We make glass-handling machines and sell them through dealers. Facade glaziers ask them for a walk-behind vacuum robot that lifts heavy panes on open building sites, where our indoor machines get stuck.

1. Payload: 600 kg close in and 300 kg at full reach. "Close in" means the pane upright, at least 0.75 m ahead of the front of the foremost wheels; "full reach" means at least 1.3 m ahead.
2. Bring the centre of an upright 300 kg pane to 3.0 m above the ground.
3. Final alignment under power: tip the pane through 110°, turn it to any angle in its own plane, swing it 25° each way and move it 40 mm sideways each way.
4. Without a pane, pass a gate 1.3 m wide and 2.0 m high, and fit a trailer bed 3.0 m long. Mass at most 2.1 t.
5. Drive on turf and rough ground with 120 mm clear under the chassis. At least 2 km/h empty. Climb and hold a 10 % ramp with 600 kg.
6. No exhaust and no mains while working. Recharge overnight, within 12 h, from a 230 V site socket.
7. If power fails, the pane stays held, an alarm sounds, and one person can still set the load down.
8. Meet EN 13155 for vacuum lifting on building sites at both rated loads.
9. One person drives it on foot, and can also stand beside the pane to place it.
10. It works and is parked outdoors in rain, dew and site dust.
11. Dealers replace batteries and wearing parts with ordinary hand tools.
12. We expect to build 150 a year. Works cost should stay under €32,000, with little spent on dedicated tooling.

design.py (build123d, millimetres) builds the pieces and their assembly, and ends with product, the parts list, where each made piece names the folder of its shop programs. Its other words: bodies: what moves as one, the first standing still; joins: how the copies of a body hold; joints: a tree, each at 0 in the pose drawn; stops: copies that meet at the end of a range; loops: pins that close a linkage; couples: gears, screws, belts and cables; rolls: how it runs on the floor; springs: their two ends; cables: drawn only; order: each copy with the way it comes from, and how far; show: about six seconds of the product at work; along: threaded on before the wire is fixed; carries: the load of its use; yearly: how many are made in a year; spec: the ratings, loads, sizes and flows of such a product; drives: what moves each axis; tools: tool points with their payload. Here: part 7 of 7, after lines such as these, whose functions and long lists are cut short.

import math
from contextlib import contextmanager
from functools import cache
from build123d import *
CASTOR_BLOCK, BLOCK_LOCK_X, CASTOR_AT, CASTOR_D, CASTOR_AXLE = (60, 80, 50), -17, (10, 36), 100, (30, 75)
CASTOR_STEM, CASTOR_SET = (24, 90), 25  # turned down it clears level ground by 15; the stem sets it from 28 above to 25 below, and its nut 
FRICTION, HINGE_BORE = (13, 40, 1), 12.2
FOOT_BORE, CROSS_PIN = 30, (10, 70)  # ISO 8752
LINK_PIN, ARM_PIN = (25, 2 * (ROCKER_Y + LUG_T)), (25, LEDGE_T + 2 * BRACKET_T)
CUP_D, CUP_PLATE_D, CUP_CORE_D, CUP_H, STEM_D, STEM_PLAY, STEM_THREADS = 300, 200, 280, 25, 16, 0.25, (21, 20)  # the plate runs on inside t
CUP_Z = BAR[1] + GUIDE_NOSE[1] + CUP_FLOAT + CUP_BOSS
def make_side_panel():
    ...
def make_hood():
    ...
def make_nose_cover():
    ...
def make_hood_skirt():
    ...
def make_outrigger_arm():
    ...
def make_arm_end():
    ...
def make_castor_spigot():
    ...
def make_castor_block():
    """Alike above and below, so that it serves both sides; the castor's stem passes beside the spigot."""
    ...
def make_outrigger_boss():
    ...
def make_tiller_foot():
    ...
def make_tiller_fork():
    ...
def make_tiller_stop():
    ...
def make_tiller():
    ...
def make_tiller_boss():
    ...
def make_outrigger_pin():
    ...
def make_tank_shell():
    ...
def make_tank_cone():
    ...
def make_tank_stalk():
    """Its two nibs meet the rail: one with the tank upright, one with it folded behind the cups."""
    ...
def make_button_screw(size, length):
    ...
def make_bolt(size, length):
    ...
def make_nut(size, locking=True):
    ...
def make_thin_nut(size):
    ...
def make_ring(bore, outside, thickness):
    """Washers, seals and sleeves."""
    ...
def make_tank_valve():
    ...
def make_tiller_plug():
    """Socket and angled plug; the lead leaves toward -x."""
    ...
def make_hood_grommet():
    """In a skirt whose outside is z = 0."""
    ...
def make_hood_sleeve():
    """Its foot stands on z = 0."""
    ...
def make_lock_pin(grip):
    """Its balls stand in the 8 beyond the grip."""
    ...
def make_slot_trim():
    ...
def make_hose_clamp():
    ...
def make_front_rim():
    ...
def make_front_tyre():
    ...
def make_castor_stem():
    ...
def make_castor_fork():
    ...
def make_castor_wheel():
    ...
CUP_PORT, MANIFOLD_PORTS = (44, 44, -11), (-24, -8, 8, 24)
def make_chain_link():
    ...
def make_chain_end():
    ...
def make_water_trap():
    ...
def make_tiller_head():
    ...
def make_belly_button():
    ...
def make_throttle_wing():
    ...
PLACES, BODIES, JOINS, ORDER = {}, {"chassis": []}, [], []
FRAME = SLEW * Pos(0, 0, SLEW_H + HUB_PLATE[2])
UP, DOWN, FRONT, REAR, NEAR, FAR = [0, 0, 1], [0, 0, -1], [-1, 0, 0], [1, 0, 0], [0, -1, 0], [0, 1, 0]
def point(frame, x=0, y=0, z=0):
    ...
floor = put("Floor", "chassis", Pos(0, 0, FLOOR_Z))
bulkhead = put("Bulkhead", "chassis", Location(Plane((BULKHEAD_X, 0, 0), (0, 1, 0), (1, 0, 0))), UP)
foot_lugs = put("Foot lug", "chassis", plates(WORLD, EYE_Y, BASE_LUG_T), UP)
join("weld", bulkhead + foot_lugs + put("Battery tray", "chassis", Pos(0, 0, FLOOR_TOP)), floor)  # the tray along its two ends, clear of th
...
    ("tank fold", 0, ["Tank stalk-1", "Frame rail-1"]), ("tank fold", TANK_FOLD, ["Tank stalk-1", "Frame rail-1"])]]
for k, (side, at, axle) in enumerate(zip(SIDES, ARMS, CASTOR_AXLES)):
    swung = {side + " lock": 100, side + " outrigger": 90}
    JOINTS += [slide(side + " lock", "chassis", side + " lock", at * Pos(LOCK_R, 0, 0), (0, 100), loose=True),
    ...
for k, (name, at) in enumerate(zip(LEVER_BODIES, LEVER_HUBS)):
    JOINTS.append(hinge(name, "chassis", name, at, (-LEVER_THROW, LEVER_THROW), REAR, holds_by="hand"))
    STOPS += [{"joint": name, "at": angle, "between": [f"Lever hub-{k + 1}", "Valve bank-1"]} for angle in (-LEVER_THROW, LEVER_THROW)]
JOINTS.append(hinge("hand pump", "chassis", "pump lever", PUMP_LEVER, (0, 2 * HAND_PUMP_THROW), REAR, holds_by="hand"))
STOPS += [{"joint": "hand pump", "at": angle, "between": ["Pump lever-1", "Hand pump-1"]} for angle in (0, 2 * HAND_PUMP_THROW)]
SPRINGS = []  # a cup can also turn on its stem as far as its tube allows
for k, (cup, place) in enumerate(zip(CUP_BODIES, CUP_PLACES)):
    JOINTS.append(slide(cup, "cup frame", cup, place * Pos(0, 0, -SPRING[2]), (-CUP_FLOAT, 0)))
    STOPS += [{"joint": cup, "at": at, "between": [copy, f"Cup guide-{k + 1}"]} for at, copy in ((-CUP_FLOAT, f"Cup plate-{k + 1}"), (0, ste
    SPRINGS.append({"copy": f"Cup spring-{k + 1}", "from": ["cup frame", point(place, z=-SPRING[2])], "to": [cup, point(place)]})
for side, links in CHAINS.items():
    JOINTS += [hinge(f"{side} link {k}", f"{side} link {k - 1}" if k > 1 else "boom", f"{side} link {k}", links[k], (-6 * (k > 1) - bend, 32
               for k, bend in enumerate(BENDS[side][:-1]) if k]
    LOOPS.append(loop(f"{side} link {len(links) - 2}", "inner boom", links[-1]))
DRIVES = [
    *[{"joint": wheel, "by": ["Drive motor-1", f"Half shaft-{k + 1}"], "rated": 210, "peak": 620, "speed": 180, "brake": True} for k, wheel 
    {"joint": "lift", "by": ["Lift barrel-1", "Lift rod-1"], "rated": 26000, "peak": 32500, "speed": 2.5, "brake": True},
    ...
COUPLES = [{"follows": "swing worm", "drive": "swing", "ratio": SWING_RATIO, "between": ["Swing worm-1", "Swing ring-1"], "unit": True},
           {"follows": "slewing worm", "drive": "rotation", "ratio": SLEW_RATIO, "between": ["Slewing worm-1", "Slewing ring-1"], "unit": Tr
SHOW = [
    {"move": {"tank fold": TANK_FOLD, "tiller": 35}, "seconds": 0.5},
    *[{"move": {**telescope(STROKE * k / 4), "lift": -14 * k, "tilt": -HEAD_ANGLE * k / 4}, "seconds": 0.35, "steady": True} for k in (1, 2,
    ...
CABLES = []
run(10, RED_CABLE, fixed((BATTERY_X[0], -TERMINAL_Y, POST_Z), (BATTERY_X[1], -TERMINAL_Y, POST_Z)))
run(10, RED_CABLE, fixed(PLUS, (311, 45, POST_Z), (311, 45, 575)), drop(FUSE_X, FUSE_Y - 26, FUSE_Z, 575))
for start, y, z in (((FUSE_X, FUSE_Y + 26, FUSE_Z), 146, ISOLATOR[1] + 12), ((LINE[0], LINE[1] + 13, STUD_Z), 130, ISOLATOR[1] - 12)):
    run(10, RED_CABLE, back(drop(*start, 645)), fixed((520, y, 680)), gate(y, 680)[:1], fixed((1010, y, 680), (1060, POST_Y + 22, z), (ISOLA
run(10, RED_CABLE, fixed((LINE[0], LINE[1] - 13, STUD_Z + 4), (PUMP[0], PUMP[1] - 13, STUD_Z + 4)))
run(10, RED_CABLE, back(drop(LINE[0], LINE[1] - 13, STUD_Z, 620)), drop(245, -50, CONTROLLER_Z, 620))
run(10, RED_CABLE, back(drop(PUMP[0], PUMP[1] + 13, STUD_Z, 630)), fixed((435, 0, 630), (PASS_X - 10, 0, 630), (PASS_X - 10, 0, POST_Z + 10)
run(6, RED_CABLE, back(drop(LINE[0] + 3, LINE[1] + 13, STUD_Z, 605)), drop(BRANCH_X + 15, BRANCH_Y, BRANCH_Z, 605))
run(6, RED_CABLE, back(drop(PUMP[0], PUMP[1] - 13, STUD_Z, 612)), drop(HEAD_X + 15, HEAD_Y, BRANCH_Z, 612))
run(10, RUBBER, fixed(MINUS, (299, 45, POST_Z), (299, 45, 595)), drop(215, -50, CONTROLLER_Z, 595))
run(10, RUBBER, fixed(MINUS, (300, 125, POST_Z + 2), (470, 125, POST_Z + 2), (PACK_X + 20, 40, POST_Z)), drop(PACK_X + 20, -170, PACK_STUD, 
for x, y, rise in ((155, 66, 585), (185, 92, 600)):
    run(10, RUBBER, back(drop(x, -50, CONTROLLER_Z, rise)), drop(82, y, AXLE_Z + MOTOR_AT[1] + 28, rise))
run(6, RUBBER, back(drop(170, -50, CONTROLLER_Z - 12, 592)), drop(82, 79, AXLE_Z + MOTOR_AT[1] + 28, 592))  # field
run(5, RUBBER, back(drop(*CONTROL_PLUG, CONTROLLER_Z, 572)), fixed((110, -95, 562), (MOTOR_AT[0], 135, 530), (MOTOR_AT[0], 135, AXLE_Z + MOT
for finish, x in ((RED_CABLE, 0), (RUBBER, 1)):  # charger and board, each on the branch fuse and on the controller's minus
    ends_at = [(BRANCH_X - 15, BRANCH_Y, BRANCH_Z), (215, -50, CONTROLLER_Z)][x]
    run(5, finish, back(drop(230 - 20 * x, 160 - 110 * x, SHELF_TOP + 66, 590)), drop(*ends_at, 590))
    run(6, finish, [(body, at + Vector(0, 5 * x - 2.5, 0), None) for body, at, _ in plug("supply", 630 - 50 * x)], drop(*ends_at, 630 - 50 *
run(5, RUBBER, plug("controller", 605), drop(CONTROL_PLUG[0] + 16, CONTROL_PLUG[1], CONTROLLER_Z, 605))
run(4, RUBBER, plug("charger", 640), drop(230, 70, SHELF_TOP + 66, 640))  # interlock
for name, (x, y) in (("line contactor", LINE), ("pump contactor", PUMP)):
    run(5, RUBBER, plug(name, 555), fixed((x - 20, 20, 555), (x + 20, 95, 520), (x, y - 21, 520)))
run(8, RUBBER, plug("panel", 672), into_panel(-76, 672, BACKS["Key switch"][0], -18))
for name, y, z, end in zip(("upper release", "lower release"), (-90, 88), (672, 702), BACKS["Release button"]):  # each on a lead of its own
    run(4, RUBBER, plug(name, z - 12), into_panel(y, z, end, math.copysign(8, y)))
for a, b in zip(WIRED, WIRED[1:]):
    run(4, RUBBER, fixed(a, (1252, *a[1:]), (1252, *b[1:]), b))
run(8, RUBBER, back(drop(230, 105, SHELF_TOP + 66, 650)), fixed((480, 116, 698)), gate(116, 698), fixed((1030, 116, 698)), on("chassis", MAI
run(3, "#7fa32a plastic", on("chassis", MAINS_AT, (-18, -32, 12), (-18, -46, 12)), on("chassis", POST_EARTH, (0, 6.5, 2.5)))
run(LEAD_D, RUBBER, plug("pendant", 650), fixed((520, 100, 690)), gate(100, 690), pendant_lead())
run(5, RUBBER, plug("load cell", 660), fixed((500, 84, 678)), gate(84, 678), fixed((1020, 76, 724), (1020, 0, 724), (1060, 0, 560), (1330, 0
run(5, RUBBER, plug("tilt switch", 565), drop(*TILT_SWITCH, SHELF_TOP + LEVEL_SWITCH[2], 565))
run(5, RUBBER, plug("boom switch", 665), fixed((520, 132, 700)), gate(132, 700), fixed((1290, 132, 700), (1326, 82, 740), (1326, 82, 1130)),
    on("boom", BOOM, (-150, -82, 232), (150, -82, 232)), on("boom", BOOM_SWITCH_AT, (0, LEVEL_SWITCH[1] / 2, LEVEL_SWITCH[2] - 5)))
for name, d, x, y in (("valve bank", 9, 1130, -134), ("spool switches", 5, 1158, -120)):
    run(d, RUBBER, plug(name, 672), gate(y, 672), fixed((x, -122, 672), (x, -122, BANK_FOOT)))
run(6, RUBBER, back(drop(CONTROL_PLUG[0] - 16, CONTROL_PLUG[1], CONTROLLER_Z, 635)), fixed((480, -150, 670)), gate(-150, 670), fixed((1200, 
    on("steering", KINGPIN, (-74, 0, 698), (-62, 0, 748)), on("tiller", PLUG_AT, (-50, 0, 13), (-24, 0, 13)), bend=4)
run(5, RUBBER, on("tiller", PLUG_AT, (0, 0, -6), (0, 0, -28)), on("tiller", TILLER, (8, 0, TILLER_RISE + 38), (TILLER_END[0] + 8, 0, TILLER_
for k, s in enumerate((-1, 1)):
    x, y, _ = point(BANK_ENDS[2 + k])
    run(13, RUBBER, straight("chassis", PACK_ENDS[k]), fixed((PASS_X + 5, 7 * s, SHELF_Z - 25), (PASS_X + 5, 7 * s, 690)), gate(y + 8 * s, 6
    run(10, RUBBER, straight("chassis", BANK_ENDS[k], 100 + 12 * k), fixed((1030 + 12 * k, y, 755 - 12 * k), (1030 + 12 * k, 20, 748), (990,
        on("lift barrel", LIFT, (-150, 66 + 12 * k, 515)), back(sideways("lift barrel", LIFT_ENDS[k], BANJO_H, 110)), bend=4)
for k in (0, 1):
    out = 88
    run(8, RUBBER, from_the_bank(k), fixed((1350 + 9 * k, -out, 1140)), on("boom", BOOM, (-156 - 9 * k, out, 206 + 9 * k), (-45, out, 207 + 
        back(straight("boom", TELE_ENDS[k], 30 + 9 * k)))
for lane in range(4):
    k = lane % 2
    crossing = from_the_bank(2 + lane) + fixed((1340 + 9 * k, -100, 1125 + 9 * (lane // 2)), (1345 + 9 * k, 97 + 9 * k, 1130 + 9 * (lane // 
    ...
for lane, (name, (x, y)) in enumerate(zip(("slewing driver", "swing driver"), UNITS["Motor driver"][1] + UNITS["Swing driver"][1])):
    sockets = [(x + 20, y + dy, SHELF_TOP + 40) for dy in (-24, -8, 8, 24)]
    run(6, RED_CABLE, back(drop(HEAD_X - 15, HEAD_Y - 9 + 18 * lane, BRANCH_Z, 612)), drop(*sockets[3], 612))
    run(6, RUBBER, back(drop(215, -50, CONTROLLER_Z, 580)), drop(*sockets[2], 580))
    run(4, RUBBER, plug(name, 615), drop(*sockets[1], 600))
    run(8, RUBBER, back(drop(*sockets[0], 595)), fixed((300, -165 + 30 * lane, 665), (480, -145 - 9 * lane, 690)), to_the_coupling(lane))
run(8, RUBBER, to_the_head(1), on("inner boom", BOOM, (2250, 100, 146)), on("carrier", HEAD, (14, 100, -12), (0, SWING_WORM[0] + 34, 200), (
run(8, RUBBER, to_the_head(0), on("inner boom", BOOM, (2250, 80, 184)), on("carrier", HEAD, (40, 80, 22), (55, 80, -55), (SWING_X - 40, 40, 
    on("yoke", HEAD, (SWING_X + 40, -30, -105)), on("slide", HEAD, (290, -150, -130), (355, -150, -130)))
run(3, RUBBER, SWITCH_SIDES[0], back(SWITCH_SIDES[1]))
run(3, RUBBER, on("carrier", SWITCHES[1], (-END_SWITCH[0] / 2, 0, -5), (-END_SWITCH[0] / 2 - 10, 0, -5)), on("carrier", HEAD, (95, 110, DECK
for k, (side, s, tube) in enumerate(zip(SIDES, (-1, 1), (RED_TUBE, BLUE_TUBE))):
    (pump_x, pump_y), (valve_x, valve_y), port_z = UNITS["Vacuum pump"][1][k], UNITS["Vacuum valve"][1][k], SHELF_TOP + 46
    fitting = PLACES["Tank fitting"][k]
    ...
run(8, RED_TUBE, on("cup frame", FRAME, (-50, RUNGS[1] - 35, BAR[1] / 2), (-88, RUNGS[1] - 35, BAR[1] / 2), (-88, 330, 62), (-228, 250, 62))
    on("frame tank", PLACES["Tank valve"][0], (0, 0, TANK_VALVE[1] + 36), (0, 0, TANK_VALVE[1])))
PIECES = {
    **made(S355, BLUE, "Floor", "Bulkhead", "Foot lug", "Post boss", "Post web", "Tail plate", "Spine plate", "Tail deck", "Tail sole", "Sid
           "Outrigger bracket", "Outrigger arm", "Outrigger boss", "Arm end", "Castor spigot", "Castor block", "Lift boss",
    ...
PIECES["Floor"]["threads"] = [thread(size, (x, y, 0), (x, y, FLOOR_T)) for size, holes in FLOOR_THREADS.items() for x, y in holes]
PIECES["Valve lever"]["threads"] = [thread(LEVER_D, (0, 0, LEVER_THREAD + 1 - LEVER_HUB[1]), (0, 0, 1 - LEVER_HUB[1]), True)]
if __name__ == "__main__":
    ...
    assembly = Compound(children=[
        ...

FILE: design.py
        *[at * make_water_trap() for at in PLACES["Water trap"]],  # Water trap
        *[at * make_button_screw(4, 25) for at in PLACES["Manifold screw"]],  # Manifold screw
        PLACES["Tank stalk"][0] * make_tank_stalk(),  # Tank stalk-1
        PLACES["Tank cone"][0] * make_tank_cone(),  # Tank cone-1
        PLACES["Tank shell"][0] * make_tank_shell(),  # Tank shell-1
        PLACES["Tank valve"][0] * make_tank_valve(),  # Tank valve-1
        *[at * make_ring(*FRICTION) for at in PLACES["Friction washer"]],  # Friction washer
        PLACES["Tank bolt"][0] * make_bolt(12, 55),  # Tank bolt-1
        *[at * make_ring(13, 29, 3) for at in PLACES["Spring washer"]],  # Spring washer
        *[at * make_nut(12) for at in PLACES["Hinge nut"]],  # Hinge nut
        *[at * make_chain_end() for at in PLACES["Chain end"]],  # Chain end
        *[at * make_chain_link() for at in PLACES["Chain link"]],  # Chain link
        PLACES["Hose clamp"][0] * make_hose_clamp(),  # Hose clamp-1
        *[at * make_button_screw(6, 35) for at in PLACES["Clamp screw"]],  # Clamp screw
        *[at * make_side_panel() for at in PLACES["Side panel"]],  # Side panel
        *[at * make_button_screw(6, 12) for at in PLACES["Panel screw"]],  # Panel screw
        PLACES["Hood"][0] * make_hood(),  # Hood-1
        *[at * make_hood_skirt() for at in PLACES["Hood skirt"]],  # Hood skirt
        PLACES["Nose cover"][0] * make_nose_cover(),  # Nose cover-1
        PLACES["Slot trim"][0] * make_slot_trim(),  # Slot trim-1
        *[at * make_hood_grommet() for at in PLACES["Hood grommet"]],  # Hood grommet
        *[at * make_hood_sleeve() for at in PLACES["Hood sleeve"]],  # Hood sleeve
        *[at * make_button_screw(6, 25) for at in PLACES["Hood screw"]],  # Hood screw
        *[at * make_outrigger_arm() for at in PLACES["Outrigger arm"]],  # Outrigger arm
        *[at * make_outrigger_boss() for at in PLACES["Outrigger boss"]],  # Outrigger boss
        *[at * make_arm_end() for at in PLACES["Arm end"]],  # Arm end
        *[at * make_castor_spigot() for at in PLACES["Castor spigot"]],  # Castor spigot
        *[at * make_castor_block() for at in PLACES["Castor block"]],  # Castor block
        *[at * make_thin_nut(CASTOR_STEM[0]) for at in PLACES["Castor nut"]],  # Castor nut
        *[at * make_castor_stem() for at in PLACES["Castor stem"]],  # Castor stem
        *[at * make_castor_fork() for at in PLACES["Castor fork"]],  # Castor fork
        *[at * make_castor_wheel() for at in PLACES["Castor wheel"]],  # Castor wheel
        *[at * make_lock_pin(CASTOR_BLOCK[1]) for at in PLACES["Leg lock pin"]],  # Leg lock pin
        *[at * make_outrigger_pin() for at in PLACES["Outrigger pin"]],  # Outrigger pin
        *[at * make_lock_pin(ARM_PIN[1]) for at in PLACES["Lock pin"]],  # Lock pin
        *[at * make_front_rim() for at in PLACES["Front rim"]],  # Front rim
        *[at * make_front_tyre() for at in PLACES["Front tyre"]],  # Front tyre
        *[at * make_nut(12) for at in PLACES["Wheel nut"]],  # Wheel nut
        PLACES["Tiller foot"][0] * make_tiller_foot(),  # Tiller foot-1
        *[at * make_tiller_fork() for at in PLACES["Tiller fork"]],  # Tiller fork
        *[at * make_tiller_stop() for at in PLACES["Tiller stop"]],  # Tiller stop
        PLACES["Cross pin"][0] * make_ring(6, *CROSS_PIN),  # Cross pin-1
        PLACES["Tiller"][0] * make_tiller(),  # Tiller-1
        PLACES["Tiller boss"][0] * make_tiller_boss(),  # Tiller boss-1
        PLACES["Tiller plug"][0] * make_tiller_plug(),  # Tiller plug-1
        PLACES["Tiller head"][0] * make_tiller_head(),  # Tiller head-1
        PLACES["Belly button"][0] * make_belly_button(),  # Belly button-1
        *[at * make_throttle_wing() for at in PLACES["Throttle wing"]],  # Throttle wing
        PLACES["Grip bolt"][0] * make_bolt(8, 90),  # Grip bolt-1
        PLACES["Tiller bolt"][0] * make_bolt(12, 80),  # Tiller bolt-1
    ])

PAYLOAD = 600  # kg close in; 300 at full reach

product = {
    "name": "Off-road vacuum glazing robot, 600 kg",
    "yearly": 150,
    "pieces": PIECES,
    "bodies": BODIES,
    "joins": JOINS,
    "joints": JOINTS,
    "loops": LOOPS,
    "stops": STOPS,
    "springs": SPRINGS,
    "couples": COUPLES,
    "drives": DRIVES,
    "tools": [{"on": "Hub plate-1", "at": point(FRAME, z=CUP_Z + CUP_H), "payload_kg": PAYLOAD}],  # the pane hangs on the six cups, amid which this point lies
    "rolls": {"along": FRONT, "wheels": [[wheel, f"{tyre}-{k + 1}"] for tyre, wheels in (("Front tyre", FRONT_WHEELS), ("Rear tyre", REAR_WHEELS)) for k, wheel in enumerate(wheels)]},
    "cables": CABLES,
    "order": ORDER,
    "show": SHOW,
    "carries": [{"on": [f"Cup plate-{k + 1}" for k in range(len(CUPS))], "newtons": round(9.81 * PAYLOAD)}],
    "spec": {"grams": 1850000, "volts": 24, "watts": 3500, "use": "vehicle, outdoor",
             "flows": [{"of": "air", "in": point(at, *CUP_PORT[:2], 14), "out": point(at * Pos(*CUP_PORT), 16), "bore": 5} for at in CUP_PLACES]},
}
